People who fly quarter-scale aircraft or drive fifth-scale cars, and some who build small robots, need a strong steering and control servo. It takes the usual position pulses from a radio receiver and turns an arm that pulls a pushrod. A hobby brand will sell it under its own name and have it made under contract. It belongs in the upper part of the range: strength, smoothness and repairability come first, but buyers still compare prices.

The servo must drop into existing trays and accept the arms and receivers that customers own. It works outdoors among dust, splashes and engine vibration, often stalls briefly, and gets run against its end stops by mistake.

The contract maker builds small electromechanical goods. It has machining, presswork, casting, powder metal, plastics, rubber, finishing and electronics assembly in house or at regular suppliers, and buys catalogue components.

| Need | Target or limit |
|---|---|
| Volume | 10,000 a year |
| Supply | 4.8 to 6.0 V, from the receiver |
| Stall torque at 6 V | 1.96 N m |
| Speed at 6 V, unloaded | 316 deg/s |
| Lasting torque, air at 25 °C | 0.65 N m |
| Travel | 180 deg |
| Free play at the arm | 0.5 deg at most |
| Tray opening | 50 x 26 mm |
| Tray screws | four on 59.6 x 14.2 mm, in standard 5 mm rubber grommets |
| Depth below mounting face | 35 mm at most |
| Height above it, with arm and screw | 21 mm at most |
| Mass | 100 g at most |
| Output | standard 25-tooth, 5.9 mm spline; arm supplied, pushrod radius 11 mm or more |
| Lead | 300 mm or more, J-type three-way plug, 2.54 mm pitch |
| Sealing | dust and splashes |

The designer's answer:

**A ratio caught between torque and speed**

Stall torque wants a high gear ratio and speed wants a low one, so I begin with the motor. A 17 mm coreless brushed motor gives 11 mN m at 2.8 A and runs free at 14,400 rpm on 6 V. Behind the lead and the driver I count on 2.64 A and 10.2 mN m. I estimate that the gears pass on 77 % of the torque. Torque then needs at least 1.96 / (0.0102 x 0.77) = 250:1, and speed allows at most 14,400 x 6 / 316 = 273:1. I aim between them.

An iron-cored motor would be cheaper, but its heavier rotor is slower to reverse. A brushless one has no brushes to wear, but it needs six switches instead of four and must know its rotor's position to hold still. I stay with the coreless motor.

The tray opening leaves me a case of 48.6 x 25.2 mm, which is 21.4 mm wide inside 1.9 mm walls. Three gear stages don't fit in that. With a last stage of about 3:1, the other two need 9.2:1 each, and a 12-tooth pinion of module 0.3 would then drive a wheel 33 mm across. Four stages do fit: 64/12, 59/13, 42/12 and 40/13 make 260.7:1. The modules rise from 0.3 through 0.4 to 0.5 as the load grows. The pinions are shifted out by 0.4 of a module to avoid undercut and the wheels in by the same amount, so the centre distances stay standard.

**One row of shafts, and two that want the same place**

The first wheel is 19.6 mm across its tips, so it could move sideways by only 0.9 mm. All shafts therefore stand in one row along the case. The motor stands upright at one end under a deck, the output is at the other end, and the first and third gears share a pin between them.

That puts the second gear's axis only 0.6 mm from the motor's. Its pin can't pass the motor shaft, so it stands on a small bridge moulded over the motor pinion. The second wheel is a cup that hangs over this bridge, which brings its teeth down to the first pinion.

The motor's 19 mm length sets the height of the deck. With the train above it the body is 39.7 mm tall, and the mounting lugs sit at 30.8 mm.

**What a pushrod does to the output**

I put the arm's outer holes at 12.5 mm, where stall pulls 1.96 / 0.0125 = 157 N. The pull acts 10.15 mm above the middle of the upper bearing, and the two bearings are 9.4 mm apart. The upper one takes 157 x 19.55 / 9.4 = 327 N, and the last gear mesh adds about 55 N. The lower one sees about 325 N. Plain bushes would wear here and add play, so I buy two 6 x 13 x 3.5 mm ball bearings with a static rating of 440 N.

At the outer holes a nylon arm would see 157 / (1.3 x 2.0) = 60 MPa. Moist nylon yields at about 45 MPa, and a torn hole leaves a rudder or a steered wheel loose, so the supplied arm is aluminium 7075, which adds about 2.5 g and some cost.

A lower bearing beneath the output gear would raise its teeth by at least 2.2 mm, and the train with them. I press it into the gear's underside instead, where it runs on a hollow boss of the deck. At the boss's shoulder the stress is 325 N x 1.95 mm / 18.6 mm³ = 34 MPa, against about 110 MPa at break for moist PA6-GF30. Notch, heat and repeated stalls aren't in that sum and have to be worked out for the aluminium boss that the free play calls for. Gussets tie the boss to the deck's rim.

The boss is hollow because the position sensor sits under it. A potentiometer knows its angle at power-up and needs three wires; its shaft rises through the boss into a plastic coupler in the gear. A magnetic sensor would not wear, but it needs a magnet and a second small board there. How long the potentiometer's track lasts under engine vibration has to be tested; if too short, the magnetic sensor must replace it.

The end stops are a lug on the output gear and two blocks in the cover, 5 deg beyond each end of travel. At stall, 230 N on 3.3 x 2.0 mm gives 35 MPa.

**Gears, case and how they are made**

Three pinions are turned and hobbed from 16MnCr5 and case-hardened. The first wheel turns fastest and carries little, so it is aluminium 7075. The second and third are 42CrMo4. I estimate flank stresses at stall of 880 MPa in the second and 1,380 MPa in the third, so the third has induction-hardened teeth. Each of these steel pinions has a stub of turned-down teeth that presses into a toothed seat in its wheel, so flanks carry the torque. The third pinion is the most heavily loaded on its pin and gets a bronze sleeve. The motor pinion is brass.

The output gear combines teeth, lug, bearing seat, slot and spline. Its lug stands over the tooth ends and would block a hob, so I have it sintered and then grind the bearing seats. At stall its teeth take 196 N; their stress and hardening have to be worked out before release. The arm is turned and drilled. Its toothed socket is blind, so a groove at the inner end lets the broach run out.

The case is three mouldings in PA6-GF30, at roughly 26 g. Aluminium with the same walls would cool the motor better but weigh twice that, which takes the servo past 100 g. Moulding asks for about 0.6 deg of draft on the deep walls and for every hollow to draw straight up or down. The gear cover parts at the underside of the lugs. Brass bushes carry the gear pins, so that the pins don't bear on plastic.

Each seam has a 1 mm cord in a 0.74 mm groove, squeezed by 0.26 mm. A ring seals the output shaft, and small rings sit under the case screws.

**Current, heat and wires**

At 0.65 N m the motor takes about 0.86 A. That is 2.1 W in a hot winding, and at an estimated 42 K/W it reaches about 115 °C in air at 25 °C, against a limit of 125 °C. Full stall makes about 15 W, so the controller cuts its current limit from 2.7 to 0.85 A after 3 s. The board lies low beside the motor, pressed up against ledges by a foam pad. Motor and sensor plug into its underside. The lead leaves through a rubber grommet trapped in the lower seam, and no wire crosses a moving joint.

**Putting it together**

The first gear slides under the bridge from the side, and then both pins are pressed in. The motor goes in from below, but its screws are driven from above, so this comes before the second gear. The potentiometer, second gear, output gear and third gear follow, then the gear cover. Board, grommet and bottom cover close the underside.

Four 30 mm screws clamp all three case parts, and two short ones hold the bottom cover to the middle. To reach the gears, one takes off the arm and the four long screws; the bottom stays shut.

**Check against the brief**

- **Stall torque:** 0.0102 x 260.7 x 0.77 = 2.05 N m, only 4 % in hand; to be tested.
- **Speed:** 331 deg/s at the motor's free speed, which leaves 5 % for friction; to be tested.
- **Lasting torque:** just missed once the controller cuts back: 0.65 x 0.85 / 0.86 = 0.64 N m. The cut-back must rise to at least 0.86 A, which the winding stands on paper at 25 °C; to be tested. At 40 °C the same current would bring the winding to about 135 °C, past its limit, so in hot air the controller holds the lasting current to 0.8 A. That makes about 119 °C and leaves 0.60 N m. The controller tells hot air by the thermometer in its chip; the reading at which it steps down has to be found in the same test.
- **Travel:** met, 180 deg between stops 190 deg apart.
- **Free play:** missed. I expect 0.7 to 0.8 deg. The last mesh alone has 0.06 mm at 10 mm radius, or 0.34 deg, because the gears must run free on moulded centres. To reach 0.5 deg, the deck with its boss and bridge must be machined from aluminium, and the upper bearing and the pins' upper bushes must sit in a bored aluminium plate in the cover, so that the teeth can run closer; the new tooth play and both parts' fit, mass and cost have to be worked out.
- **Supply:** not shown. At 4.8 V the 3.3 V regulator has 1.5 V in hand, but the motor bridge's parts still have to be chosen and checked at 4.8 and 6.0 V.
- **Tray:** met. The case has 0.7 mm at each end and 0.4 mm at each side, and the open 5 mm holes lie on the given pitch. The grommet's soft tail stands 3.5 mm out, so the lead end goes in first.
- **Depth and height:** met, 30.8 mm below and 18.7 mm above, to the top of the arm's screw.
- **Mass:** not yet shown. The pieces come to about 91 g with the aluminium arm, and the lead's wires add about 5 g. That makes 96 g, so the metal deck and plate may add 4 g at most; to be checked once they are drawn.
- **Output and arm:** met, with the standard spline and holes at 12.5 mm; those at 10.5 mm are under the 11 mm asked for and must go.
- **Lead:** met, about 350 mm with the J-type plug.
- **Sealing:** to be tested.
- **Engine vibration:** not shown. The arm's and motor's screws have locking patches; case screws, plugs and solder joints need a shaker test.
- **Volume:** every process suits 10,000 a year; price not costed.

Two weak spots remain. A pushrod stalled at the inner holes loads the upper bearing with about 443 N, just past its rating, so the arm must lose those holes before release. Customers' own arms may have holes as close in; for them a stronger bearing must be found, or the brand asked to set a least radius. And if the motor ran the lug into a stop at full speed, I estimate 120 MPa on the plastic block, while moist PA6-GF30 breaks at about 110 MPa. So the controller reverses the motor at its full 2.7 A as soon as the arm passes 90 deg. The rotor, 3 g at a radius of about 6.5 mm, then holds 0.14 J. A torque of 10.2 mN m takes that up in 14 rad, or 3.1 of the arm's last 5 deg before the stop. This needs testing, since the block alone would not stand the blow. At a mean 754 rad/s the 14 rad take 19 ms, so the reversal ends when the arm stops, or after 25 ms at the latest. The usual current limits then hold again, because an arm held past 90 deg by its pushrod would otherwise burn the winding.

The model that follows doesn't yet have the metal deck and plate. The servo can't be released until they are in.

design.py (build123d, millimetres) builds the pieces and their assembly, and ends with product, the parts list, where each made piece names the folder of its shop programs. Its other words: bodies: what moves as one, the first standing still; joins: how the copies of a body hold; joints: a tree, each at 0 in the pose drawn; stops: copies that meet at the end of a range; couples: gears, screws, belts and cables; cables: drawn only; order: each copy with the way it comes from, and how far; show: about six seconds of the product at work; yearly: how many are made in a year; spec: the ratings, loads, sizes and flows of such a product; drives: what moves each axis; tools: tool points with their payload; tolerances: datums, sizes and fits that matter, by piece. Part 1 of 2:

FILE: design.py
"""Large-scale digital servo: coreless motor, four spur stages, output on two ball bearings, 1.96 N m at 6 V."""

import math
from functools import cache
from typing import NamedTuple

from build123d import *


# ---------------------------------------------------------------- case
case_length, case_width, case_height = 48.6, 25.2, 39.7
corner_r = 1.7
lower_seam, upper_seam = 3.2, 22.5
draft = 0.6
wall, roof_t = 1.9, 1.3  # the wall covers the seal's groove

# Gear cover
shoulder_z, shoulder_r = 39.1, 0.8
shoulder_front, shoulder_back = -1.5, 19.7  # where the two slopes begin
eave_z = 35.3  # where they end
pad_width, pad_r, pad_edge_r = 20.4, 1.4, 0.3
output_pad_front = 2.3
label_pad_back, label_pad_front, label_pad_foot = -0.3, -18.9, -21.4
pip_d, pip_h, pip_y = 5.0, 0.3, -13.5
label_size, label_r, label_y, label_t = (15.6, 10.4), 0.5, -6.9, 0.25
lug_span, lug_width, lug_z, lug_t = 64.4, 23.4, 30.8, 3.2
mount_pitch, mount_d, mount_mouth = (14.2, 59.6), 5.0, 3.6  # open holes for standard servo grommets
rib_w, rib_h, rib_span = 1.6, 1.0, 60.2
lug_root_r, lug_edge_r = 0.4, 0.3
ceiling_z, cover_boss_z = 37.8, 34.9
stop_post_z, stop_post_x, stop_post_front = 32.1, 6.0, 2.8
stop_post_core = (8.6, 4.5, 6.8)  # its hollow: from this x to the wall, between these y

# Middle case
deck_z, deck_t = 22.8, 2.0
rim_t, front_rim, back_rim = 1.1, (-12.0, 24.4), (8.5, 26.0)  # the y where each ends, and its top
bridge_r, bridge_z, bridge_roof, bridge_top, bridge_front = 4.6, 24.9, 26.2, 28.6, 1.3  # over the motor pinion
gusset_t, gusset_h, gusset_reach, gusset_count = 1.4, 1.9, 10.4, 5  # from the output's boss to the rim
corner_cut = 7.0  # the room's corners are cut off to pass inside the screws
lower_inset = 2.0  # of the room at the lower seam
lip_play = 0.05

# Bottom cover
floor_t, lip_t, lip_h = 1.3, 0.9, 0.8
screw_seat_z, notch_r, bottom_r = 1.7, 2.5, 1.3
corner_screw_pitch = (20.0, 43.4)
side_screw_pitch, side_screw_y = 17.0, -0.8

# Screws for plastics: shank, head, pilot and clearance holes
tapping_d, tapping_head, tapping_pilot, tapping_clear = 2.0, (3.8, 1.66), 1.6, 2.2
long_screw, side_screw, sensor_screw = 30.0, 8.0, 6.0  # lengths


class Gland(NamedTuple):
    cord: float
    width: float
    depth: float


# Seam cords are squeezed 0.26 and fill 79 % of their grooves; with cord +-0.08 and depth +-0.05 at least 0.13 is left, and they fill 98 % at most
seam_gland, screw_gland = Gland(1.0, 1.35, 0.74), Gland(0.5, 0.62, 0.4)
shaft_cord, shaft_ring_z = 0.6, 38.55


# ---------------------------------------------------------------- gear train
class Teeth(NamedTuple):
    module: float
    count: int
    shift: float = 0.0
    backlash: float = 0.02
    pressure_angle: float = 20.0

    @property
    def pitch_d(self):
        return self.module * self.count

    @property
    def tip_d(self):
        return round(self.pitch_d + 2 * self.module * (1 + self.shift), 2)

    @property
    def root_d(self):
        return self.pitch_d - 2 * self.module * (1.25 - self.shift)


# 64/12 x 59/13 x 42/12 x 40/13 = 260.7 to 1, on moulded centres; 0.7 to 0.8 deg of play at the horn
motor_teeth, first_wheel_teeth = Teeth(0.3, 12, 0.4), Teeth(0.3, 64, -0.4, 0.05)
first_pinion_teeth, second_wheel_teeth = Teeth(0.3, 13, 0.4), Teeth(0.3, 59, -0.4, 0.04)
second_pinion_teeth, third_wheel_teeth = Teeth(0.4, 12, 0.4), Teeth(0.4, 42, -0.4, 0.03)
third_pinion_teeth, output_teeth = Teeth(0.5, 13, 0.4), Teeth(0.5, 40, -0.4, 0.04)  # with room for the output gear's nickel
spline_count, spline_d, spline_root_d = 25, 5.9, 5.3  # the standard 25T servo spline

output_y = 11.5
centre_y = output_y - (output_teeth.pitch_d + third_pinion_teeth.pitch_d) / 2
second_y = centre_y - (third_wheel_teeth.pitch_d + second_pinion_teeth.pitch_d) / 2
motor_y = centre_y - (first_wheel_teeth.pitch_d + motor_teeth.pitch_d) / 2
travel, overtravel = 90, 5  # to each side of neutral


class Pinion(NamedTuple):
    """A pinion whose teeth are turned down to stub_d where they are pressed into the wheel's toothed seat."""

    teeth: Teeth
    face: float
    stub: float
    stub_d: float
    pilot_d: float  # of the seat, before it is broached
    bore: float
    grip: float  # of the seat, on the stub's diameter


# Heights and widths in the train
pin_d, pin_over, pin_bore, sleeve_bore = 2.0, 0.005, 2.03, 2.02  # m6 dowels, and the bores that run on them
first_pinion = Pinion(first_pinion_teeth, 2.15, 1.3, 4.1, 3.4, pin_bore, 0.04)
second_pinion = Pinion(second_pinion_teeth, 3.5, 1.6, 5.0, 4.2, pin_bore, 0.03)
third_pinion = Pinion(third_pinion_teeth, 5.05, 2.3, 6.7, 5.7, 3.0, 0.04)
stub_lead, bore_lead = (0.3, 0.4), 0.15  # the stub's tapered end, less across and long, drops into the seat's grooves before it grips
sleeve_grip, sleeve_length, sleeve_proud = 0.02, 7.3, 0.1  # the third pinion runs and stands on a bronze sleeve
first_wheel_z, first_wheel_t = 23.35, 1.2
second_wheel_z, second_wheel_t = 24.9, 1.7
cup_d, cup_bore, cup_depth, cup_h = 12.8, 11.0, 4.5, 6.0  # the second wheel hangs over the bridge
third_wheel_z, third_wheel_t = 32.1, 2.2
motor_pinion_z, motor_pinion_t, motor_pinion_bore = 22.2, 2.4, 2.0
# Both pins are pressed in until their tips stand at pin_top; the rooms under them take up the tolerance on their lengths
pin_top, centre_pin_length, second_pin_length = 36.6, 16.0, 10.0
centre_floor_z, second_floor_z = 19.8, 26.0
bush_d, bush_length, bush_flange, bush_grip, bush_lead = 3.5, 2.1, (4.2, 0.4), 0.04, 0.3
deck_bush_bore, cover_bush_bore = 2.0, 2.01  # a dowel's press fit, and a slip fit
pin_shim_d, centre_shim_z, output_shim_d = 3.2, 26.73, 8.0  # the pins' shims lie clear of the second wheel's tips
shim_t = 0.2  # picked from 0.1 to 0.4 to set each shaft's end play to 0.1 or 0.2

# Output bearings L-1360 (the open, narrow 686), static rating 440 N, 9.4 apart. A pushrod that stalls the horn at its outer holes, and the last mesh,
# put at most 380 N on the upper and 325 N on the lower. Each outer ring is pressed in by itself, so no press runs through the balls
bearing_bore, bearing_d, bearing_w = 6.0, 13.0, 3.5
inner_ring_d, outer_ring_bore = 8.0, 11.0
output_z, upper_bearing_z = 25.2, 34.6  # the undersides of the two bearings
housing_grip, cover_grip, journal_play = 0.01, 0.06, 0.015  # N7 in the gear, a press in the cover, g5 on the journal once it is plated
boss_play, boss_crush, boss_rib_count = 0.04, 0.06, 6  # the lower inner ring is pushed by hand over crush ribs

# Output gear, from its underside
collar_d, collar_h, teeth_top = 16.0, 1.3, 6.6
hub_d, hub_top, journal_to = 8.4, 9.1, 15.5
journal_from = upper_bearing_z - output_z - 0.05
spline_to, spline_lead, relief_depth = 20.1, 0.4, 3.8
coupler_size, coupler_t, coupler_r = (6.0, 3.6), 2.0, 0.5
coupler_grip, coupler_crush = 0.02, 0.05  # on its size, and at each rib
coupler_gate_x = 2.4  # a flat at one end keeps the gate's scar clear of the gear
stop_lug_w, stop_lug_h, stop_lug_draft = 3.2, 2.3, 6
horn_thread, horn_pitch, horn_thread_depth, horn_drill_depth = 2.5, 0.45, 7.0, 8.0

# ---------------------------------------------------------------- horn
horn_d, horn_t, horn_top = 30.0, 2.0, 47.5
horn_boss_d, horn_boss_h, horn_recess_d, horn_recess_depth = 10.0, 0.8, 6.2, 0.9
horn_hole_d, horn_hole_radii, horn_hole_count = 1.3, (12.5, 10.5), 8
horn_blends = (0.8, 0.6)  # at the foot and the top of the boss
horn_hub_d, horn_socket, horn_grip = 9.4, 4.0, 0.005
horn_groove_d, horn_groove_w = 6.1, 0.6  # at the socket's inner end, where the broach runs out
horn_angle = 20 * 360 / spline_count
horn_seat_z = output_z + spline_to
horn_screw_z = horn_top + horn_boss_h - horn_recess_depth

# ---------------------------------------------------------------- motor, sensor and board
motor_d, motor_can, motor_cap, motor_shaft_d = 17.0, 17.0, (15.4, 2.0), 2.0
motor_pilot, motor_screw_pitch, motor_thread_depth = (7.0, 0.8), 13.0, 3.0
motor_tag_x, motor_tag_reach = 1.5, 8.4
deck_under = deck_z - deck_t
motor_z = deck_under + 0.4  # its face lies in a recess of the deck
sensor_d, sensor_h, sensor_pilot, sensor_shaft_d = 12.0, 5.0, (5.0, 1.2), 3.0
sensor_screw_pitch, sensor_ear_t, sensor_tang = 16.6, 0.8, 1.4
sensor_z = deck_under - 0.25  # its face stays clear of the deck, so that only its ears seat
sensor_tag_pitch, sensor_tag_y, sensor_tag_h = 2.0, 4.2, 2.0
board_z, board_t, board_cut = 7.7, 1.0, 5.7
board_width, board_tongue, board_front, board_step, board_back = 20.6, 12.2, -1.4, 1.8, 22.0
lead_pads, lead_hole_d = [(x, 17.5) for x in (-2.54, 0, 2.54)], 1.0  # ground, plus, pulse
# Pico-EZmate sockets on the board's underside, for the motor's and the sensor's plug
socket_pitch, socket_ends, socket_h, socket_wall = 1.2, (-2.52, 1.98), 1.55, 0.6
motor_socket_x, sensor_socket_x, socket_y = 0.0, 5.9, 7.6
sensor_loop_x, sensor_loop_y, sensor_loop_r = 4.2, 1.5, 4.0  # the sensor's wires turn round the board's front edge
ledge_ys, ledge_x = (4.5, 15.4), 9.6
foam_size, foam_r, foam_y, foam_t, foam_squeeze = (8.0, 4.0), 1.0, 13.3, 2.0, 0.6

# ---------------------------------------------------------------- lead and plug
wire_d, wire_z = 1.4, 4.9
grommet_neck, grommet_flange, grommet_flange_t, grommet_tail = (6.8, 3.6), (8.2, 4.3), 1.0, 2.5
grommet_notch = (6.5, 3.2)  # squeezes the neck's walls by 12 and 18 %, onto the lead
plug_size, plug_pitch = (13.6, 7.9, 2.6), 2.54  # J-type servo plug for 0.64 square pins
plug_key, plug_key_from, plug_ear = (1.2, 1.0), 6.3, 1.2
plug_window, plug_latch_from, plug_cell = (7.1, 8.8), 5.3, 1.9
contact_beads = (7.7, 8.3)
plug_place = Location((-32.5, -11.5, 2.85), (25, -6, -4))
# The middle wire's way from the grommet to the plug: x, y, z, and how far the ribbon stands up on its black edge
lead_way = [
    (-1.5, 31.5, 4.2, 5), (-5.5, 33.5, 3.4, 15), (-11.5, 33.5, 3, 30), (-17.5, 32.5, 3.2, 35), (-30.5, 28, 4.4, 35), (-44, 21.5, 6.2, 50),
    (-51, 17, 6.8, 65), (-56, 13, 7, 80), (-59, 5.5, 6, 90), (-55, -1.5, 3.4, 90), (-45.5, -5.5, 2.1, 90), (-34.5, -5.5, 2.1, 90),
    (-23, 0, 2.1, 90), (-18, 9.5, 2.1, 90), (-22, 16.5, 2.1, 90), (-33.5, 18.5, 2.1, 90), (-47.5, 15.5, 2.1, 90), (-59.5, 9.5, 2.1, 90),
    (-64.5, 1, 2.1, 90), (-60.5, -5.5, 2.1, 90), (-49, -8.5, 2.1, 90), (-37.5, -7.5, 2.1, 90), (-29.5, -5.5, 2.1, 90), (-20, 0, 2.1, 90),
    (-15.5, 10.5, 2.1, 90), (-22, 18.5, 2.1, 90), (-36.5, 20, 2.1, 90), (-50.5, 17.5, 2.1, 90), (-61.5, 13, 2.1, 90), (-69, 3, 2.1, 90),
    (-64, -6.5, 2.1, 100), (-51.5, -10.5, 2.1, 125), (-42.5, -11.5, 2.2, 145),
]  # fmt: skip

BASE = (Align.CENTER, Align.CENTER, Align.MIN)
HANG = (Align.CENTER, Align.CENTER, Align.MAX)
lean = math.tan(math.radians(draft))
bottom_inset = (upper_seam - lower_seam) * lean
corner_screws = [(sx * corner_screw_pitch[0] / 2, sy * corner_screw_pitch[1] / 2) for sy in (-1, 1) for sx in (-1, 1)]
side_screws = [(sx * side_screw_pitch / 2, side_screw_y) for sx in (-1, 1)]
motor_screws = [(sx * motor_screw_pitch / 2, motor_y) for sx in (-1, 1)]
sensor_screws = [(sx * sensor_screw_pitch / 2, output_y) for sx in (-1, 1)]


# ================================================================ sketches
def level(z, y=0.0):
    return Plane(origin=(0, y, z))


def case_outline(z, inset=0.0):
    with BuildSketch(level(z)) as outline:
        RectangleRounded(case_width - 2 * inset, case_length - 2 * inset, corner_r - inset)
    return outline.sketch


def room_outline(z, inset):
    """The line that lips, seals and inner walls follow, inset from the outside of the case."""
    with BuildSketch(level(z)) as outline:
        Rectangle(case_width - 2 * inset, case_length - 2 * inset)
        chamfer(outline.vertices(), corner_cut - inset * (2 - math.sqrt(2)))
        fillet(outline.vertices(), 3.5 - inset)
    return outline.sketch


def band(z, inset, width):
    with BuildSketch(level(z)) as strip:
        add(room_outline(0, inset - width))
        add(room_outline(0, inset), mode=Mode.SUBTRACT)
    return strip.sketch


def side_view(points):
    with BuildSketch(Plane.YZ) as view:
        Polygon(*points, align=None)
    return view.sketch


def half_section(points):
    """A section to revolve about z, from (diameter, z) pairs."""
    with BuildSketch(Plane.XZ) as section:
        Polygon(*[(d / 2, z) for d, z in points], align=None)
    return section.sketch


def flank_angle(teeth, d):
    """Half the angle that a tooth takes up on the diameter d."""
    pressure = math.radians(teeth.pressure_angle)
    thickness = teeth.module * (math.pi / 2 + 2 * teeth.shift * math.tan(pressure)) - teeth.backlash
    roll = math.acos(min(teeth.pitch_d * math.cos(pressure) / d, 1))
    return math.degrees(thickness / teeth.pitch_d + math.tan(pressure) - pressure - math.tan(roll) + roll)


def polar(d, angle):
    return (d / 2 * math.cos(math.radians(angle)), d / 2 * math.sin(math.radians(angle)))


def toothed(teeth, z=0.0, tip_d=None, root_d=None):
    """An involute outline with a tooth on +x. Its roots are rounded, unless they lie on a drilled hole of root_d."""
    tip_d, pitch = tip_d or teeth.tip_d, 360 / teeth.count
    foot_d = root_d or teeth.root_d + 0.6 * teeth.module
    flank = [(d, flank_angle(teeth, d)) for d in (foot_d, (foot_d + tip_d) / 2, tip_d)]
    foot, tip = flank[0][1], flank[-1][1]
    with BuildLine() as tooth:
        for side in (-1, 1):
            ThreePointArc([polar(d, side * half) for d, half in flank])
        ThreePointArc([polar(tip_d, a) for a in (-tip, 0, tip)])
        ThreePointArc(polar(foot_d, foot), polar(root_d or teeth.root_d, pitch / 2), polar(foot_d, pitch - foot))
    rim = Wire([edge.rotate(Axis.Z, k * pitch) for k in range(teeth.count) for edge in tooth.edges()])
    with BuildSketch(level(z)) as outline:
        add(Face(rim))
    return outline.sketch


def toothed_seat(pinion):
    """Its grooves grip the stub's tips, and are wider than the teeth by the pinion's backlash."""
    return toothed(pinion.teeth._replace(backlash=0), tip_d=pinion.stub_d - pinion.grip, root_d=pinion.pilot_d)


def seat_mouth(pinion, z):
    """The countersink that leads the stub into its seat."""
    return half_section([(0, z), (pinion.stub_d + 0.1, z), (0, z - (pinion.stub_d + 0.1) / 2)])


def spline_corners(play=0.0):
    """The serration of the standard 25T servo spline, with a tooth on +x."""
    pitch = 360 / spline_count
    tooth = [(spline_root_d, -0.4), (spline_d, -0.1), (spline_d, 0.1), (spline_root_d, 0.4)]
    return [polar(d + play, (k + part) * pitch) for k in range(spline_count) for d, part in tooth]


def serrated(z, play=0.0):
    with BuildSketch(level(z)) as outline:
        Polygon(*spline_corners(play), align=None)
    return outline.sketch


def drafted_pin(d, z_from, z_to):
    """A core pin that is d across at its tip z_to, and grows toward z_from."""
    return half_section([(0, z_from), (d + 2 * lean * abs(z_to - z_from), z_from), (d, z_to), (0, z_to)])


def turned(section):
    with BuildPart() as body:
        revolve(section, Axis.Z)
    return body.part


def bush_seat(depth):
    """The hole for a knurled bush, from z = 0 down, and beneath it the room for the pin's end."""
    d, room_d, step = bush_d - bush_grip, pin_d + 0.4, -bush_length - 0.1
    return turned(half_section([(0, 0), (d + 0.3, 0), (d, -0.15), (d, step), (room_d, step), (room_d, -depth), (0, -depth)]))


# ================================================================ case
def roof_line(drop=0.0):
    """The cover seen from the side, lowered by drop."""
    end = case_length / 2 + 1
    front = eave_z - (shoulder_z - eave_z) / (case_length / 2 + shoulder_front)
    back = eave_z - (shoulder_z - eave_z) / (case_length / 2 - shoulder_back)
    ridge = [(end, back - 1.3 * drop), (shoulder_back - 0.3 * drop, shoulder_z - drop), (shoulder_front, shoulder_z - drop), (-end, front - drop)]
    return side_view([(-end, upper_seam), (end, upper_seam), *ridge])


@cache
def gear_room():
    """The hollow of the gear cover."""
    with BuildPart() as room:
        extrude(room_outline(upper_seam, wall), case_height - upper_seam, taper=draft)
        extrude(roof_line(shoulder_z - ceiling_z), case_width, both=True, mode=Mode.INTERSECT)
        with BuildSketch(level(lug_z, (label_pad_back + label_pad_front + roof_t) / 2)):
            RectangleRounded(pad_width - 2 * roof_t, label_pad_back - label_pad_front - roof_t, 0.8)
        extrude(amount=ceiling_z - lug_z, taper=1)
    return room.part


def stop_post():
    """The cored block on +x that the output gear's lug meets with its whole flank: 35 MPa at stall, 120 if the rotor runs it in at full speed."""
    core_x, core_front, core_back = stop_post_core
    width, flank = case_width / 2 - wall / 2 - stop_post_x, Rotation(0, 0, 90 - travel - overtravel)
    face = Pos(0, output_y, output_z + teeth_top) * flank * Pos(0, -stop_lug_w / 2) * Rotation(-stop_lug_draft, 0, 0)
    with BuildPart() as post:
        with BuildSketch(level(ceiling_z + 0.3)):
            with Locations((stop_post_x, stop_post_front)):
                Rectangle(width, output_y - stop_post_front, align=Align.MIN)
            with Locations((core_x, core_front)):
                RectangleRounded(width, core_back - core_front, 0.5, align=Align.MIN, mode=Mode.SUBTRACT)
            with Locations((0, centre_y)):
                Circle(third_wheel_teeth.tip_d / 2 + 0.4, mode=Mode.SUBTRACT)
        extrude(amount=stop_post_z - ceiling_z - 0.3, taper=draft)
        split(bisect_by=Plane(face * Plane.XZ.location))
    return post.part


@cache
def make_gear_cover():
    seat_d, seat_top, lug_top = bearing_d - cover_grip, upper_bearing_z + bearing_w, lug_z + lug_t
    with BuildPart() as cover:
        # Skirt and sloped roof, drafted both ways from the underside of the lugs
        extrude(case_outline(lug_z), case_height - lug_z, taper=draft)
        extrude(case_outline(lug_z), upper_seam - lug_z, taper=draft)
        extrude(roof_line(), case_width, both=True, mode=Mode.INTERSECT)
        walls = cover.faces().filter_by(lambda face: abs(face.normal_at().Z) < 0.1)
        fillet(walls.edges().filter_by(lambda edge: edge.bounding_box().min.Z > eave_z - 0.1), shoulder_r)

        # Square pad round the output, and the wedge that carries the label
        with BuildSketch(level(ceiling_z, (output_pad_front + shoulder_back - 0.5) / 2)):
            RectangleRounded(pad_width + 0.4, shoulder_back - 0.5 - output_pad_front, 0.6)
        extrude(amount=case_height - ceiling_z, taper=2)
        for z, front, width in ((eave_z, label_pad_foot, pad_width + 0.4), (case_height, label_pad_front, pad_width)):
            with BuildSketch(level(z, (label_pad_back + front) / 2)) as pad:
                Rectangle(width, label_pad_back - front + (width - pad_width) / 2)
                fillet(pad.vertices().group_by(Axis.Y)[0], pad_r)
                fillet(pad.vertices().group_by(Axis.Y)[-1], 0.5)
        loft(ruled=True)
        fillet(cover.faces().group_by(Axis.Z)[-1].edges(), pad_edge_r)
        with BuildSketch(level(case_height)):
            with Locations((0, pip_y)):
                Circle(pip_d / 2)
            with Locations((0, label_y)):
                Rectangle(label_size[0], label_size[1] + 0.1, mode=Mode.SUBTRACT)
        extrude(amount=pip_h)

        # Forked lugs with eased mouths, blended into the end walls, each with its rib
        with BuildSketch(level(lug_z)) as lugs:
            RectangleRounded(lug_width, lug_span, 0.6)
            with GridLocations(*mount_pitch, 2, 2):
                Circle(mount_d / 2, mode=Mode.SUBTRACT)
            with GridLocations(mount_pitch[0], lug_span, 2, 2):
                Rectangle(mount_mouth, lug_span - mount_pitch[1], mode=Mode.SUBTRACT)
            tips = lugs.vertices().group_by(lambda corner: abs(corner.Y))[-1]
            fillet(tips.filter_by(lambda corner: abs(corner.X) < lug_width / 2 - 1), lug_edge_r)
        extrude(amount=lug_t, taper=draft)
        roots = cover.edges().filter_by(Axis.X).filter_by_position(Axis.Z, lug_top - 0.01, lug_top + 0.01)
        fillet(roots.filter_by_position(Axis.Y, -case_length / 2, case_length / 2), lug_root_r)
        with BuildPart() as rib:
            with BuildSketch(level(lug_top)):
                SlotOverall(rib_span, rib_w, rotation=90)
            extrude(amount=rib_h, taper=3)
            fillet(rib.faces().sort_by(Axis.Z)[-1].edges(), lug_edge_r)

        # Room for the gears, with bosses for the bearing and the bushes, and the two stops
        add(gear_room(), mode=Mode.SUBTRACT)
        with BuildSketch(level(ceiling_z + 0.3)):
            with Locations((0, centre_y), (0, second_y)):
                Circle(bush_d / 2 + 1.3)
            with Locations((0, (output_y + second_y) / 2)):
                Rectangle(1.1, output_y - second_y)
        extrude(amount=cover_boss_z - ceiling_z - 0.3, taper=draft)
        with BuildSketch(level(ceiling_z + 0.3, output_y)):
            Circle(bearing_d / 2 + 1.7)
        extrude(amount=upper_bearing_z - ceiling_z - 0.3, taper=draft)
        add([stop_post(), stop_post().mirror(Plane.YZ)])

        # Way past the stops, seat for the bearing's whole width, relief for the inner ring, groove for the shaft ring, and the shaft's hole
        ring_d, ring_top = bearing_bore + 1.6 * shaft_cord, shaft_ring_z + 0.65 * shaft_cord
        bore = [(0, stop_post_z), (seat_d + 0.8, stop_post_z), (seat_d + 0.6, upper_bearing_z), (seat_d, upper_bearing_z + 0.3), (seat_d, seat_top), (outer_ring_bore, seat_top), (outer_ring_bore, seat_top + 0.15)]
        bore += [(ring_d, seat_top + 0.15), (ring_d, ring_top), (bearing_bore + 0.3, ring_top), (bearing_bore + 0.3, case_height), (0, case_height)]
        with Locations((0, output_y)):
            add(turned(half_section(bore)), mode=Mode.SUBTRACT)

        # Seats for the bushes, with room beyond the pins' tips
        with Locations((0, centre_y, cover_boss_z), (0, second_y, cover_boss_z)):
            add(bush_seat(ceiling_z - cover_boss_z), rotation=(180, 0, 0), mode=Mode.SUBTRACT)

        # Pilot holes for the long screws
        pilot_from, pilot_to = upper_seam + 3, screw_seat_z + long_screw + 0.8
        pilot = [(0, upper_seam), (tapping_clear + 0.1, upper_seam), (tapping_clear, pilot_from - 0.3), (tapping_pilot + 0.05, pilot_from), (tapping_pilot - 0.1, pilot_to), (0, pilot_to)]
        with Locations(corner_screws):
            add(turned(half_section(pilot)), mode=Mode.SUBTRACT)
    return cover.part


def pinion_room(z_from, z_to):
    """The cone that pilots the motor, clears its pinion, and shapes the front of the bridge."""
    across = lambda z: motor_pilot[0] + 0.06 - 2 * lean * (z - motor_z)
    return turned(half_section([(0, z_from), (across(z_from), z_from), (across(z_to), z_to), (0, z_to)]))


def deck_rim(y, top):
    """A rim round one end of the deck, from y outward, that pilots the gear cover."""
    with BuildPart() as rim:
        extrude(room_outline(upper_seam, wall + lip_play), top - upper_seam, taper=draft)
        chamfer(rim.faces().sort_by(Axis.Z)[-1].edges(), 0.4)
        extrude(room_outline(top, wall + lip_play + rim_t), upper_seam - top, taper=draft, mode=Mode.SUBTRACT)
        with BuildSketch(level(upper_seam, y + math.copysign(case_width / 2, y))):
            Rectangle(case_width, case_width)
        extrude(amount=top - upper_seam, taper=2, mode=Mode.INTERSECT)
    return rim.part


@cache
def make_middle_case():
    ear_z, side_boss_z = sensor_z - sensor_h, lower_seam + lip_h
    inside = case_width / 2 - wall / 2 - 0.2
    with BuildPart() as case:
        # Sleeve
        extrude(case_outline(upper_seam), lower_seam - upper_seam, taper=draft)

        # Deck, seal groove and the room beneath. The rear rim clocks the cover 1.4 before the pins meet its bushes
        extrude(room_outline(upper_seam, wall + lip_play), deck_z - upper_seam, taper=draft)
        add([deck_rim(*front_rim), deck_rim(*back_rim)])
        extrude(band(upper_seam, wall + lip_play, seam_gland.width), -seam_gland.depth, mode=Mode.SUBTRACT)
        with BuildPart(mode=Mode.SUBTRACT) as room:
            extrude(room_outline(lower_seam, lower_inset), deck_under - lower_seam, taper=draft)
            chamfer(room.faces().sort_by(Axis.Z)[-1].edges(), 0.6)

        # Partition round the motor
        with BuildSketch(level(deck_under, motor_y)):
            with Locations((0, 5.2)):
                Rectangle(2 * inside, 1.3)
            with BuildSketch(mode=Mode.ADD):
                Circle(motor_d / 2 + 1.4)
                with Locations((0, 5.2)):
                    Rectangle(case_width, motor_d, align=(Align.CENTER, Align.MIN), mode=Mode.INTERSECT)
            Circle(motor_d / 2 + 0.1, mode=Mode.SUBTRACT)
        extrude(amount=board_z + 2 - deck_under, taper=draft)

        # Seat for the centre pin's bush, and the recess for the motor's face
        with BuildSketch(level(deck_under, centre_y)):
            Circle(bush_d / 2 + 1.0)
        extrude(amount=centre_floor_z - 1.0 - deck_under, taper=draft)
        with Locations((0, centre_y, deck_z)):
            add(bush_seat(deck_z - centre_floor_z), mode=Mode.SUBTRACT)
        with Locations((0, motor_y)):
            add(turned(drafted_pin(motor_d + 0.15, deck_under - 0.6, motor_z)), mode=Mode.SUBTRACT)

        # Bosses for the side screws and the sensor, and ledges for the board
        for screws, z in ((side_screws, side_boss_z), (sensor_screws, ear_z)):
            with BuildSketch(level(deck_under)):
                for x, y in screws:
                    with Locations((x, y)):
                        Circle(2.15)
                        Rectangle(inside - abs(x), 4.3, align=(Align.MIN if x > 0 else Align.MAX, Align.CENTER))
            extrude(amount=z - deck_under, taper=draft)
        with BuildSketch(level(deck_under)):
            with Locations([(0, y) for y in ledge_ys]):
                Rectangle(2 * inside, 1.2)
                Rectangle(2 * ledge_x - 0.3, 1.2, mode=Mode.SUBTRACT)
        extrude(amount=board_z + board_t - deck_under, taper=draft)

        # Shoulder for the lower bearing, flatted where the first wheel passes, and gussets that tie it to the rim
        boss_d, shoulder_top, boss_top = bearing_bore - boss_play, output_z - shim_t, output_z + bearing_w - 0.1
        with BuildSketch(level(deck_z, output_y)):
            Circle(inner_ring_d / 2)
            with Locations((0, -bearing_bore / 2 - 0.15)):
                Rectangle(inner_ring_d, inner_ring_d, align=(Align.CENTER, Align.MAX), mode=Mode.SUBTRACT)
        extrude(amount=shoulder_top - deck_z, taper=draft)
        with BuildSketch(level(deck_z, output_y)):
            with PolarLocations(gusset_reach / 2, gusset_count, angular_range=180, endpoint=True):
                Rectangle(gusset_reach, gusset_t)
        extrude(amount=gusset_h, taper=1)

        # Hollow boss with crush ribs for its inner ring, and the sensor's pilot beneath it
        with BuildSketch(level(shoulder_top, output_y)):
            with PolarLocations((bearing_bore + boss_crush) / 2 - 0.4, boss_rib_count):
                Circle(0.4)
        extrude(amount=boss_top - 0.5 - shoulder_top)
        way, pilot_top = sensor_shaft_d + 0.3, deck_under + sensor_pilot[1] + 0.1
        boss = [(0, shoulder_top), (boss_d, shoulder_top), (boss_d, boss_top - 0.4), (boss_d - 0.8, boss_top), (0, boss_top)]
        bore = [(0, deck_under), (sensor_pilot[0] + 0.6, deck_under), (sensor_pilot[0] + 0.05, deck_under + 0.3), (sensor_pilot[0] + 0.05, pilot_top), (way + 0.2, pilot_top), (way, boss_top), (0, boss_top)]
        with Locations((0, output_y)):
            add(turned(half_section(boss)))
            add(turned(half_section(bore)), mode=Mode.SUBTRACT)

        # Bridge over the motor pinion, open toward the first wheel; it carries the second pin's bush
        with BuildSketch(level(deck_z, motor_y)):
            Circle(bridge_r)
            with Locations((0, bridge_front)):
                Rectangle(3 * bridge_r, bridge_r, align=(Align.CENTER, Align.MIN), mode=Mode.SUBTRACT)
        extrude(amount=bridge_roof - deck_z, taper=draft)
        with Locations((0, motor_y)):
            add(pinion_room(bridge_z, bridge_top))
            add(pinion_room(motor_z, bridge_z), mode=Mode.SUBTRACT)
        with Locations((0, second_y, bridge_top)):
            add(bush_seat(bridge_top - second_floor_z), mode=Mode.SUBTRACT)

        # Screw holes
        with Locations([(x, y, deck_z) for x, y in motor_screws]):
            Cylinder(0.9, deck_t, align=HANG, mode=Mode.SUBTRACT)
        with Locations(corner_screws):
            add(turned(drafted_pin(tapping_clear, lower_seam, upper_seam)), mode=Mode.SUBTRACT)
        side_pilot_top = screw_seat_z + side_screw + 1
        with Locations(side_screws):
            add(turned(drafted_pin(tapping_pilot - 0.1, side_boss_z, side_pilot_top)), mode=Mode.SUBTRACT)
            add(turned(drafted_pin(tapping_pilot + 0.2, deck_z, side_pilot_top + 1)), mode=Mode.SUBTRACT)
        with Locations(sensor_screws):
            add(turned(drafted_pin(tapping_pilot - 0.1, ear_z, deck_z - 1)), mode=Mode.SUBTRACT)

        # Notch for the grommet
        with BuildSketch(level(lower_seam, case_length / 2)):
            Rectangle(grommet_notch[0], 4 * wall)
        extrude(amount=grommet_notch[1], taper=1, mode=Mode.SUBTRACT)
    return case.part


@cache
def make_bottom_cover():
    lip_inset, lip_top = lower_inset + lip_play, lower_seam + lip_h
    with BuildPart() as cover:
        extrude(case_outline(lower_seam, bottom_inset), -lower_seam, taper=1)
        fillet(cover.faces().sort_by(Axis.Z)[0].edges(), bottom_r)

        # Lip, seal groove and hollow; the lip is broken for the grommet
        extrude(room_outline(lower_seam, lip_inset), lip_h, taper=3)
        extrude(band(lower_seam, lip_inset, seam_gland.width), -seam_gland.depth, mode=Mode.SUBTRACT)
        with BuildSketch(level(lip_top)):
            add(room_outline(0, lip_inset + lip_t))
            for x, y in side_screws:
                with Locations((x + math.copysign(2, x), y)):
                    SlotCenterToCenter(4, 2 * notch_r + 1.6, mode=Mode.SUBTRACT)
        extrude(amount=floor_t - lip_top, mode=Mode.SUBTRACT)
        fillet(cover.faces().filter_by(Plane.XY).sort_by(Axis.Z)[1].edges(), 0.5)
        with Locations((0, case_length / 2 - lip_inset, lower_seam)):
            Box(grommet_flange[0] + 0.4, 4 * lip_t, lip_h, align=BASE, mode=Mode.SUBTRACT)

        # Two ribs that press the foam pad against the board
        with BuildSketch(level(floor_t, foam_y)):
            with GridLocations(0, foam_size[1] - 1.6, 1, 2):
                SlotOverall(foam_size[0] - 1, 1.0)
        extrude(amount=board_z - foam_t + foam_squeeze - floor_t, taper=draft)

        # Notches for the screw heads, open to the outside
        with BuildSketch():
            for x, y in corner_screws:
                with Locations((x + math.copysign(notch_r, x), y + math.copysign(notch_r, y))):
                    RectangleRounded(4 * notch_r, 4 * notch_r, notch_r)
            for x, y in side_screws:
                with Locations((x + math.copysign(2, x), y)):
                    SlotCenterToCenter(4, 2 * notch_r - 0.4)
        extrude(amount=screw_seat_z, mode=Mode.SUBTRACT)

        # Screw holes, each with a recess for its ring
        with Locations([(x, y, screw_seat_z) for x, y in corner_screws + side_screws]):
            Cylinder(tapping_clear / 2, lip_top - screw_seat_z, align=BASE, mode=Mode.SUBTRACT)
            Cylinder(tapping_d / 2 + screw_gland.width, screw_gland.depth, align=BASE, mode=Mode.SUBTRACT)
    return cover.part


@cache
def make_label():
    with BuildPart() as label:
        with BuildSketch():
            RectangleRounded(*label_size, label_r)
        extrude(amount=label_t)
    return label.part


# ================================================================ horn
@cache
def make_horn():
    """Its origin is where the end of the spline bears."""
    top = horn_top - horn_seat_z
    under, seat, boss_top = top - horn_t, horn_screw_z - horn_seat_z, top + horn_boss_h
    with BuildPart() as horn:
        hub = [(0, -horn_socket), (horn_hub_d - 0.2, -horn_socket), (horn_hub_d, under - 0.6), (horn_hub_d + 1.2, under)]
        disc = [(horn_d, under), (horn_d - 0.1, top)]
        boss = [(horn_boss_d + 0.4, top), (horn_boss_d - 0.4, boss_top), (horn_recess_d + 0.1, boss_top), (horn_recess_d, seat), (0, seat)]
        revolve(half_section(hub + disc + boss), Axis.Z)
        fillet(horn.edges().filter_by(GeomType.CIRCLE).sort_by(SortBy.RADIUS)[-2], 0.4)
        for (d, z), blend in zip(boss, horn_blends):
            fillet(horn.edges().filter_by(GeomType.CIRCLE).sort_by_distance((d / 2, 0, z))[0], blend)

        # Socket that pushes snugly onto the 25T servo spline
        extrude(serrated(0, play=-horn_grip), -horn_socket, mode=Mode.SUBTRACT)
        with Locations((0, 0, -horn_socket)):
            Cone(spline_d / 2 + 0.2, spline_root_d / 2 - 0.1, 0.6, align=BASE, mode=Mode.SUBTRACT)
        Cylinder(horn_groove_d / 2, horn_groove_w, align=HANG, mode=Mode.SUBTRACT)
        Cylinder(horn_thread / 2 + 0.1, seat, align=BASE, mode=Mode.SUBTRACT)

        # Two staggered rings of pushrod holes
        with BuildSketch(level(under)):
            for k, radius in enumerate(horn_hole_radii):
                with PolarLocations(radius, horn_hole_count, start_angle=k * 180 / horn_hole_count):
                    Circle(horn_hole_d / 2)
        extrude(amount=horn_t, mode=Mode.SUBTRACT)
    return horn.part


# ================================================================ gear train
def make_pinion(pinion):
    """Its origin is the shoulder that stops on the wheel; the stub points to -z."""
    with BuildPart() as gear:
        extrude(toothed(pinion.teeth, -pinion.stub), pinion.stub + pinion.face)
        revolve(half_section(pinion_outside(pinion) + eased_bore(pinion.bore, -pinion.stub, pinion.face)), Axis.Z, mode=Mode.INTERSECT)
    return gear.part


def pinion_outside(pinion):
    """The turned outline, from the stub's end to the thrust face."""
    tip_d, (less, lead) = pinion.teeth.tip_d, stub_lead
    return [(pinion.stub_d - less, -pinion.stub), (pinion.stub_d, lead - pinion.stub), (pinion.stub_d, 0), (tip_d, 0), (tip_d, pinion.face - 0.2), (tip_d - 0.4, pinion.face)]


def eased_bore(d, z_from, z_to):
    """A bore with a lead-in at both ends, from z_to down."""
    return [(d + 2 * bore_lead, z_to), (d, z_to - bore_lead), (d, z_from + bore_lead), (d + 2 * bore_lead, z_from)]


@cache
def make_first_pinion():
    return make_pinion(first_pinion)


@cache
def make_second_pinion():
    return make_pinion(second_pinion)


@cache
def make_third_pinion():
    return make_pinion(third_pinion)


@cache
def make_pinion_sleeve():
    with BuildPart() as sleeve:
        Cylinder((third_pinion.bore + sleeve_grip) / 2, sleeve_length, align=BASE)
        chamfer(sleeve.faces().sort_by(Axis.Z)[-1].edges(), 0.2)
        Cylinder(sleeve_bore / 2, sleeve_length, align=BASE, mode=Mode.SUBTRACT)
        chamfer(sleeve.faces().sort_by(Axis.Z)[0].inner_wires()[0].edges(), bore_lead)
    return sleeve.part


@cache
def make_first_wheel():
    with BuildPart() as wheel:
        extrude(toothed(first_wheel_teeth), first_wheel_t)
        extrude(toothed_seat(first_pinion), first_wheel_t, mode=Mode.SUBTRACT)
        revolve(seat_mouth(first_pinion, first_wheel_t), Axis.Z, mode=Mode.SUBTRACT)
    return wheel.part


@cache
def make_second_wheel():
    with BuildPart() as wheel:
        extrude(toothed(second_wheel_teeth), second_wheel_t)
        Cylinder(cup_d / 2, cup_h, align=BASE)
        chamfer(wheel.faces().sort_by(Axis.Z)[-1].edges(), 0.3)
        Cylinder(cup_bore / 2, cup_depth, align=BASE, mode=Mode.SUBTRACT)
        extrude(toothed_seat(second_pinion), cup_h, mode=Mode.SUBTRACT)
        revolve(seat_mouth(second_pinion, cup_h), Axis.Z, mode=Mode.SUBTRACT)
    return wheel.part


@cache
def make_third_wheel():
    with BuildPart() as wheel:
        extrude(toothed(third_wheel_teeth), third_wheel_t)
        extrude(toothed_seat(third_pinion), third_wheel_t, mode=Mode.SUBTRACT)
        revolve(seat_mouth(third_pinion, third_wheel_t), Axis.Z, mode=Mode.SUBTRACT)
    return wheel.part


@cache
def make_motor_pinion():
    with BuildPart() as gear:
        extrude(toothed(motor_teeth), motor_pinion_t)
        Cylinder(motor_pinion_bore / 2, motor_pinion_t, align=BASE, mode=Mode.SUBTRACT)
    return gear.part


def output_outline(z):
    """The output gear's teeth. The two gaps beside +x never mesh, and are filled to carry the stop lug."""
    with BuildSketch(level(z)) as outline:
        add(toothed(output_teeth))
        with BuildSketch():
            Circle(output_teeth.tip_d / 2)
            Polygon((0, 0), *(polar(2 * output_teeth.tip_d, side * 360 / output_teeth.count) for side in (-1, 1)), align=None, mode=Mode.INTERSECT)
    return outline.sketch


def output_blank(stock=0.0):
    """The output gear as it is pressed from powder, with stock on its two bearing seats."""
    journal_d, seat_d = bearing_bore - journal_play + 2 * stock, bearing_d - housing_grip - 2 * stock
    collar = [(0, 0), (collar_d, 0), (collar_d + 0.3, collar_h), (0, collar_h)]
    shaft = [(0, teeth_top), (hub_d + 0.6, teeth_top), (hub_d, teeth_top + 0.25), (hub_d, hub_top), (inner_ring_d, hub_top), (inner_ring_d - 0.1, journal_from), (journal_d, journal_from)]
    shaft += [(journal_d, journal_to), (spline_root_d - 0.2, journal_to + 0.45), (0, journal_to + 0.45)]
    seat = [(0, 0), (bearing_d + 0.6, 0), (seat_d, 0.3 + stock), (seat_d, bearing_w), (outer_ring_bore, bearing_w), (outer_ring_bore - 0.1, relief_depth), (0, relief_depth)]
    with BuildPart() as gear:
        extrude(output_outline(collar_h), teeth_top - collar_h)
        for section in (collar, shaft):
            revolve(half_section(section), Axis.Z)
        extrude(serrated(journal_to), spline_to - journal_to)

        # Stop lug, from the hub to the rim
        with BuildSketch(level(teeth_top)):
            Rectangle(output_teeth.tip_d, stop_lug_w, align=(Align.MIN, Align.CENTER))
            Circle(output_teeth.tip_d / 2 - 0.15, mode=Mode.INTERSECT)
        extrude(amount=stop_lug_h, taper=stop_lug_draft)

        # Seat for the lower bearing, relief for its inner ring, and the coupler's slot
        revolve(half_section(seat), Axis.Z, mode=Mode.SUBTRACT)
        with BuildSketch(level(relief_depth)):
            SlotOverall(*coupler_size)
        extrude(amount=coupler_t, mode=Mode.SUBTRACT)
        fillet(gear.edges(Select.LAST).group_by(Axis.Z)[-1], coupler_r)
    return gear.part


def spline_end():
    """The chamfer that leads bearing, seal and horn onto the spline, as (diameter, z) pairs."""
    return [(spline_d, spline_to - spline_lead), (spline_d - 2 * spline_lead, spline_to)]


@cache
def make_output_gear():
    """Gear, stop lug, journal and spline in one; the lug lies on +x."""
    with BuildPart() as gear:
        add(output_blank())
        (d, z), end = spline_end()
        revolve(half_section([(d + 0.2, z - 0.1), (d + 0.2, spline_to), end]), Axis.Z, mode=Mode.SUBTRACT)
        with Locations((0, 0, spline_to)):
            Cylinder(horn_thread / 2, horn_thread_depth, align=HANG, mode=Mode.SUBTRACT)
            Cylinder((horn_thread - horn_pitch) / 2, horn_drill_depth, align=HANG, mode=Mode.SUBTRACT)
    return gear.part


@cache
def make_sensor_coupler():
    """Crush ribs take up the play to gear and sensor. Those in the slot run right through it, so that its blade draws out."""
    length, width = coupler_size
    rib_r, rib_pitch = 0.4, sensor_shaft_d - 1
    with BuildPart() as coupler:
        with BuildSketch():
            SlotOverall(length + coupler_grip, width + coupler_grip)
            with Locations((coupler_gate_x, 0)):
                Rectangle(length, length, align=(Align.MIN, Align.CENTER), mode=Mode.SUBTRACT)
        extrude(amount=coupler_t)
        fillet(coupler.faces().sort_by(Axis.Z)[-1].edges(), coupler_r + 0.1)
        with BuildSketch():
            with GridLocations(rib_pitch, width + 2 * (coupler_crush - rib_r), 2, 2):
                Circle(rib_r)
        extrude(amount=coupler_t - coupler_r - 0.2)
        with BuildSketch():
            Rectangle(sensor_shaft_d + 0.2, sensor_tang + coupler_grip)
            with GridLocations(rib_pitch, sensor_tang - 2 * (coupler_crush - rib_r), 2, 2):
                Circle(rib_r, mode=Mode.SUBTRACT)
        extrude(amount=coupler_t, mode=Mode.SUBTRACT)
    return coupler.part


def make_bush(bore):
    """Its origin is under the flange, which is a thrust face with a lead-in for the pin; the shank points to -z, and is knurled."""
    flange_d, flange_t = bush_flange
    outside = [(bush_d - 0.4, -bush_length), (bush_d, 0.3 - bush_length), (bush_d, 0), (flange_d, 0), (flange_d, flange_t)]
    with BuildPart() as bush:
        revolve(half_section([*outside, (bore + 2 * bush_lead, flange_t), (bore, flange_t - bush_lead), (bore, -bush_length)]), Axis.Z)
    return bush.part


@cache
def make_pin_bush():
    return make_bush(cover_bush_bore)


@cache
def make_deck_bush():
    return make_bush(deck_bush_bore)


# ================================================================ board, pad and grommet
def board_outline():
    side = [(board_tongue / 2, board_front), (board_tongue / 2, board_step), (board_width / 2, board_step), (board_width / 2, board_back - board_cut), (board_width / 2 - board_cut, board_back)]
    with BuildSketch() as outline:
        Polygon(*side, *[(-x, y) for x, y in reversed(side)], align=None)
        fillet(outline.vertices(), 0.6)
    return outline.sketch


@cache
def make_control_board():
    with BuildPart() as board:
        with BuildSketch():
            add(board_outline())
            with Locations(lead_pads):
                Circle(lead_hole_d / 2, mode=Mode.SUBTRACT)
        extrude(amount=board_t)
    return board.part


@cache
def make_board_pad():
    with BuildPart() as pad:
        with BuildSketch():
            RectangleRounded(*foam_size, foam_r)
        extrude(amount=foam_t)
    return pad.part


def grommet_passage():
    """The section of the three joined wires."""
    with BuildSketch(Plane.XZ) as passage:
        with Locations((0, wire_z - lower_seam)):
            Rectangle(2 * wire_d, 0.7 * wire_d)
            with GridLocations(wire_d, 0, 3, 1):
                Circle(wire_d / 2 + 0.02)
    return passage.sketch


@cache
def make_grommet():
    """Its origin is on its flat underside, in the middle of the case's wall; the tail points to +y."""
    gap = lower_inset - bottom_inset + 0.05
    with BuildPart() as grommet:
        Box(grommet_neck[0], gap, grommet_neck[1], align=BASE)
        with GridLocations(0, gap + grommet_flange_t, 1, 2):
            Box(grommet_flange[0], grommet_flange_t, grommet_flange[1], align=BASE)
        root = gap / 2 + grommet_flange_t
        for y, less in ((root, 0), (root + grommet_tail, 0.2)):
            with BuildSketch(Plane.XZ.offset(-y)):
                with Locations((0, grommet_neck[1] / 2)):
                    RectangleRounded(grommet_neck[0] - 2 * less, grommet_neck[1] - less, 0.8)
        loft()
        extrude(grommet_passage(), root + grommet_tail, both=True, mode=Mode.SUBTRACT)
    return grommet.part


# ================================================================ bought parts
@cache
def make_motor_stator():
    """Iron shell, sleeve with its bearings, tubular magnet and brush cap; the origin is on the mounting face."""
    (pilot_d, pilot_h), (cap_d, cap_h), bore = motor_pilot, motor_cap, motor_shaft_d + 0.04
    outside = [(bore, pilot_h), (pilot_d - 0.4, pilot_h), (pilot_d, pilot_h - 0.2), (pilot_d, 0), (motor_d - 1.2, 0), (motor_d, -0.6), (motor_d, -motor_can), (cap_d, -motor_can), (cap_d, -motor_can - cap_h), (0, -motor_can - cap_h)]
    cap = [(0, -motor_can - 1.0), (5, -motor_can - 1.0), (5, -motor_can + 0.6), (motor_d - 2, -motor_can + 0.6), (motor_d - 2, -3.3)]
    magnet = [(12.6, -3.3), (12.6, -14.2), (bore, -14.2), (bore, -12.2), (3.2, -12.2), (3.2, -1.5), (bore, -1.5)]
    with BuildPart() as stator:
        revolve(half_section(outside + cap + magnet), Axis.Z)
        with GridLocations(motor_screw_pitch, 0, 2, 1):
            Cylinder(0.8, motor_thread_depth, align=HANG, mode=Mode.SUBTRACT)
        with Locations([(x, motor_tag_reach, -motor_can - cap_h / 2) for x in (-motor_tag_x, motor_tag_x)]):
            Box(1.4, 2.0, 0.4, align=(Align.CENTER, Align.MAX, Align.CENTER))
    return stator.part


@cache
def make_motor_rotor():
    """Shaft with a knurled end, commutator and cup winding."""
    tip, foot = motor_pinion_z + motor_pinion_t - motor_z, -motor_can - 0.95
    knurl_d, knurl_foot = motor_shaft_d + 0.04, tip - motor_pinion_t
    shaft = [(0, tip), (motor_shaft_d - 0.4, tip), (knurl_d, tip - 0.2), (knurl_d, knurl_foot), (motor_shaft_d, knurl_foot), (motor_shaft_d, -14.3)]
    cup = [(4, -14.3), (4, -14.7), (13.1, -14.7), (13.1, -3.6), (14.5, -3.6), (14.5, -15.7), (3.6, -15.7), (3.6, -17.4), (motor_shaft_d, -17.4), (motor_shaft_d, foot), (0, foot)]
    with BuildPart() as rotor:
        revolve(half_section(shaft + cup), Axis.Z)
    return rotor.part


@cache
def make_sensor_body():
    """The potentiometer's case with two ears and three tags; the origin is on the face under the deck."""
    with BuildPart() as body:
        Cylinder(sensor_d / 2, sensor_h, align=HANG)
        Cylinder(sensor_pilot[0] / 2, sensor_pilot[1], align=BASE)
        with BuildSketch(level(-sensor_h)):
            Circle(sensor_d / 2)
            SlotCenterToCenter(sensor_screw_pitch, tapping_head[0])
            with GridLocations(sensor_screw_pitch, 0, 2, 1):
                Circle(tapping_clear / 2, mode=Mode.SUBTRACT)
        extrude(amount=-sensor_ear_t)
        with Locations([(k * sensor_tag_pitch, sensor_tag_y, -sensor_h - sensor_ear_t) for k in (-1, 0, 1)]):
            Box(1.0, 0.3, sensor_tag_h, align=HANG)
        with Locations((0, 0, -4)):
            Cylinder(sensor_shaft_d / 2 + 0.02, 4 + sensor_pilot[1], align=BASE, mode=Mode.SUBTRACT)
            Cylinder(5, 1.6, align=BASE, mode=Mode.SUBTRACT)
    return body.part


@cache
def make_sensor_shaft():
    """The potentiometer's wiper disc and flatted shaft."""
    tang_z = output_z + relief_depth - 0.2 - deck_under
    with BuildPart() as shaft:
        with Locations((0, 0, -3.95)):
            Cylinder(4.8, 1.5, align=BASE)
            Cylinder(sensor_shaft_d / 2, 3.95 + tang_z + 2, align=BASE)
        with Locations([(0, y, tang_z) for y in (-sensor_tang / 2 - 1, sensor_tang / 2 + 1)]):
            Box(sensor_shaft_d, 2, 2, align=BASE, mode=Mode.SUBTRACT)
        chamfer(shaft.faces().sort_by(Axis.Z)[-1].edges(), 0.3)
    return shaft.part


@cache
def make_inner_ring():
    with BuildPart() as ring:
        Cylinder(inner_ring_d / 2, bearing_w, align=BASE)
        Cylinder(bearing_bore / 2, bearing_w, align=BASE, mode=Mode.SUBTRACT)
        chamfer(ring.edges().filter_by(GeomType.CIRCLE).group_by(SortBy.RADIUS)[0], 0.15)
    return ring.part


@cache
def make_outer_ring():
    cage = [(outer_ring_bore, bearing_w - 0.3), (inner_ring_d + 0.05, bearing_w - 0.3), (inner_ring_d + 0.05, 0.3), (outer_ring_bore, 0.3)]
    with BuildPart() as ring:
        revolve(half_section([(outer_ring_bore, 0), (bearing_d - 0.3, 0), (bearing_d, 0.15), (bearing_d, bearing_w - 0.15), (bearing_d - 0.3, bearing_w), (outer_ring_bore, bearing_w), *cage]), Axis.Z)
    return ring.part


def make_dowel(length):
    with BuildPart() as pin:
        Cylinder((pin_d + pin_over) / 2, length, align=BASE)
        chamfer(pin.edges().filter_by(GeomType.CIRCLE), 0.2)
    return pin.part


def make_shim(bore, d):
    with BuildPart() as shim:
        Cylinder(d / 2, shim_t, align=BASE)
        Cylinder(bore / 2 + 0.05, shim_t, align=BASE, mode=Mode.SUBTRACT)
    return shim.part


def make_screw(d, length, head, point):
    """A pan head screw with a cross recess; point is the diameter and the length of its tip."""
    head_d, head_h = head
    with BuildPart() as screw:
        Cylinder(head_d / 2, head_h, align=BASE)
        fillet(screw.faces().sort_by(Axis.Z)[-1].edges(), 0.58 * head_h)
        revolve(half_section([(0, 0), (d, 0), (d, point[1] - length), (point[0], -length), (0, -length)]), Axis.Z)
        for plane in (Plane.XZ, Plane.YZ):
            with BuildSketch(plane):
                Polygon((-0.32 * head_d, head_h), (-0.15 * d, 0.3 * head_h), (0.15 * d, 0.3 * head_h), (0.32 * head_d, head_h), align=None)
            extrude(amount=0.13 * d, both=True, mode=Mode.SUBTRACT)
        with Locations((0, 0, head_h)):
            Cone(0.15 * d, 0.2 * head_d, 0.7 * head_h, align=HANG, mode=Mode.SUBTRACT)
    return screw.part


def make_tapping_screw(length):
    return make_screw(tapping_d, length, tapping_head, (0.4, 1.6))


def make_o_ring(bore, section):
    with BuildPart() as ring:
        Torus((bore + section) / 2, section / 2)
    return ring.part

def make_seam_ring(inset, cord):
    """An O-ring as it lies stretched round a lip."""
    path = room_outline(0, inset - cord / 2).wire()
    with BuildPart() as ring:
        with BuildSketch(Plane(origin=path @ 0, z_dir=path % 0)):
            Circle(cord / 2)
        sweep(path=path)
    return ring.part


def board_plug_outline(ways, play=0.0):
    """A Pico-EZmate plug in plan; the ears at its back key it in its socket."""
    (mouth, back), width = socket_ends, ways * socket_pitch + 0.6
    with BuildSketch() as outline:
        with Locations((0, back - socket_wall + play)):
            Rectangle(width + 2 * play, back - socket_wall - mouth + 2 * play, align=(Align.CENTER, Align.MAX))
            Rectangle(width + 0.5 + 2 * play, 1.2 + 2 * play, align=(Align.CENTER, Align.MAX))
    return outline.sketch


def make_board_socket(ways):
    """It hangs from z = 0, and is open downward and toward -y."""
    mouth, back = socket_ends
    with BuildPart() as socket:
        with BuildSketch(level(0, (mouth + back) / 2)):
            Rectangle(ways * socket_pitch + 0.6 + 2 * socket_wall, back - mouth)
        extrude(amount=0.15 - socket_h)
        with BuildSketch(level(-0.3)):
            add(board_plug_outline(ways, 0.01))
        extrude(amount=-socket_h, mode=Mode.SUBTRACT)
    return socket.part


def make_board_plug(ways):
    """It has its socket's origin."""
    with BuildPart() as plug:
        with BuildSketch(level(-0.3)):
            add(board_plug_outline(ways))
        extrude(amount=0.3 - socket_h)
        chamfer(plug.faces().sort_by(Axis.Z)[-1].edges(), 0.2)
    return plug.part


@cache
def make_plug_housing():
    """Its origin is the middle of the back, where the wires enter; the key rib lies on the side of the pulse wire."""
    length, width, height = plug_size
    key_w, key_t = plug_key
    cells = [(0, k * plug_pitch) for k in (-1, 0, 1)]
    LEAD = (Align.MIN, Align.CENTER, Align.CENTER)
    with BuildPart() as housing:
        Box(length, width, height, align=LEAD)
        chamfer(housing.faces().sort_by(Axis.X)[-1].edges(), 0.25)
        with BuildSketch(level(height / 2, width / 2)):
            Polygon((plug_key_from, 0), (length - 0.25, 0), (length - 1.5, key_w), (plug_key_from, key_w), align=None)
            Rectangle(plug_ear, key_w, align=(Align.MIN, Align.MIN))
        extrude(amount=-key_t)
        with Locations(cells):
            Box(length - 0.7, plug_cell, plug_cell, align=LEAD, mode=Mode.SUBTRACT)
            Box(length, 0.9, 0.9, align=LEAD, mode=Mode.SUBTRACT)

        # A window over each contact, and a latch between two slits
        with BuildSketch(level(height / 2)):
            with Locations(cells):
                with Locations((plug_window[0], 0)):
                    Rectangle(plug_window[1] - plug_window[0], plug_cell, align=(Align.MIN, Align.CENTER))
                with Locations([(plug_latch_from, y * (plug_cell - 0.45) / 2) for y in (-1, 1)]):
                    Rectangle(plug_window[0] - plug_latch_from, 0.45, align=(Align.MIN, Align.CENTER))
        extrude(amount=-height / 2, mode=Mode.SUBTRACT)
        with Locations([(plug_window[0] - 0.6, y, plug_cell / 2 - 0.15) for _, y in cells]):
            Box(0.6, plug_cell - 0.9, 0.3, align=LEAD)
    return housing.part


@cache
def make_plug_contact():
    """A crimp barrel and a box socket."""
    with BuildPart() as contact:
        with BuildSketch(Plane.YZ.offset(plug_window[0])):
            Rectangle(plug_cell - 0.1, plug_cell - 0.05)
        extrude(amount=plug_size[0] - 0.75 - plug_window[0])
        with BuildSketch(Plane.YZ.offset(plug_window[0] + 0.3)):
            Rectangle(0.7, 0.7)
        extrude(amount=plug_size[0], mode=Mode.SUBTRACT)
        with BuildSketch():
            Polygon((1.5, 0.72), (1.5, 0.9), (3.2, 0.9), (3.6, 0.6), (plug_window[0], 0.6), (plug_window[0], 0), (3.2, 0), (3.2, 0.72), align=None)
        revolve(axis=Axis.X)

        # Two grooves across the box's top show in the window
        with Locations([(x, 0, plug_cell / 2) for x in contact_beads]):
            Box(0.25, plug_cell - 0.7, 0.2, align=HANG, mode=Mode.SUBTRACT)
    return contact.part


# ================================================================ places
def meshed(angle, teeth, mate, toward):
    """How far the mate is turned to mesh with a gear turned by angle; toward is the bearing of the mate's axis."""
    return toward + 180 + 180 / mate.count - (angle - toward) * teeth.count / mate.count


output_angle = 90  # at neutral the stop lug points away from the gears
third_angle = meshed(output_angle, output_teeth, third_pinion_teeth, -90)
second_angle = meshed(third_angle, third_wheel_teeth, second_pinion_teeth, -90)
first_angle = meshed(second_angle, second_wheel_teeth, first_pinion_teeth, 90)
motor_angle = meshed(first_angle, first_wheel_teeth, motor_teeth, -90)


def at(y, z, angle=0.0, x=0.0):
    return Location((x, y, z), (0, 0, angle))


FLIP = Rotation(180, 0, 0)


def lead_wire(k):
    (pad_x, pad_y), x = lead_pads[k + 1], k * wire_d
    way = [((pad_x, pad_y - 0.3, board_z), (0, 0.5, -1)), ((x, case_length / 2 - 3.0, wire_z), (0, 1, 0)), ((x, case_length / 2 + 3.4, wire_z), (0, 1, 0))]
    ends = [Vector(0, case_length / 2 + 3.4, wire_z), *(Vector(p[:3]) for p in lead_way), plug_place.position]
    for before, here, after, (*_, stand) in zip(ends, ends[1:], ends[2:], lead_way):
        along = ((here - before).normalized() + (after - here).normalized()).normalized()
        outward = along.cross(Vector(0, 0, 1)).normalized()
        across = outward.rotate(Axis((0, 0, 0), along), -stand)
        way.append((here + across * x, along))
    inward = Plane(plug_place).x_dir
    way += [((plug_place * Pos(depth, k * plug_pitch, 0)).position, inward) for depth in (-0.5, 3.2)]
    return way


def cable(d, finish, way):
    return {"d": d, "finish": finish, "through": [["frame", list(point), list(direction)] for point, direction in way]}


def into_plug(x):
    return (x, socket_y + socket_ends[0], board_z - socket_h + 0.6), (0, 1, 0)


def motor_wire(side):
    """From a tag on the brush cap, in a slack bow under the board, to its plug."""
    z, x = motor_z - motor_can - motor_cap[1] / 2, motor_socket_x + side * socket_pitch / 2
    return [((side * motor_tag_x, motor_y + motor_tag_reach - 0.3, z), (0, 1, 0)), ((side * motor_tag_x, -1.5, z - 0.4), (0, 1, 0)), into_plug(x)]


def sensor_wire(k):
    """From a tag of the potentiometer, over the board and round its front edge, to the plug. It is 32 long, and hangs out of the case while the board goes in."""
    top, x = sensor_z - sensor_h - sensor_ear_t - sensor_tag_h + 0.4, sensor_loop_x + k * socket_pitch
    loop = [((x, sensor_loop_y, top), (0, -1, 0)), ((x, sensor_loop_y - sensor_loop_r, top - sensor_loop_r), (0, 0, -1)), ((x, sensor_loop_y, top - 2 * sensor_loop_r + 0.3), (0, 1, 0.3))]
    return [((k * sensor_tag_pitch, output_y + sensor_tag_y - 0.15, top), (0, -1, 0)), *loop, into_plug(sensor_socket_x + k * socket_pitch)]


if __name__ == "__main__":
    inner_ring, outer_ring, pin_shim = make_inner_ring(), make_outer_ring(), make_shim(pin_d, pin_shim_d)
    case_screw, short_screw, pot_screw = (make_tapping_screw(length) for length in (long_screw, side_screw, sensor_screw))
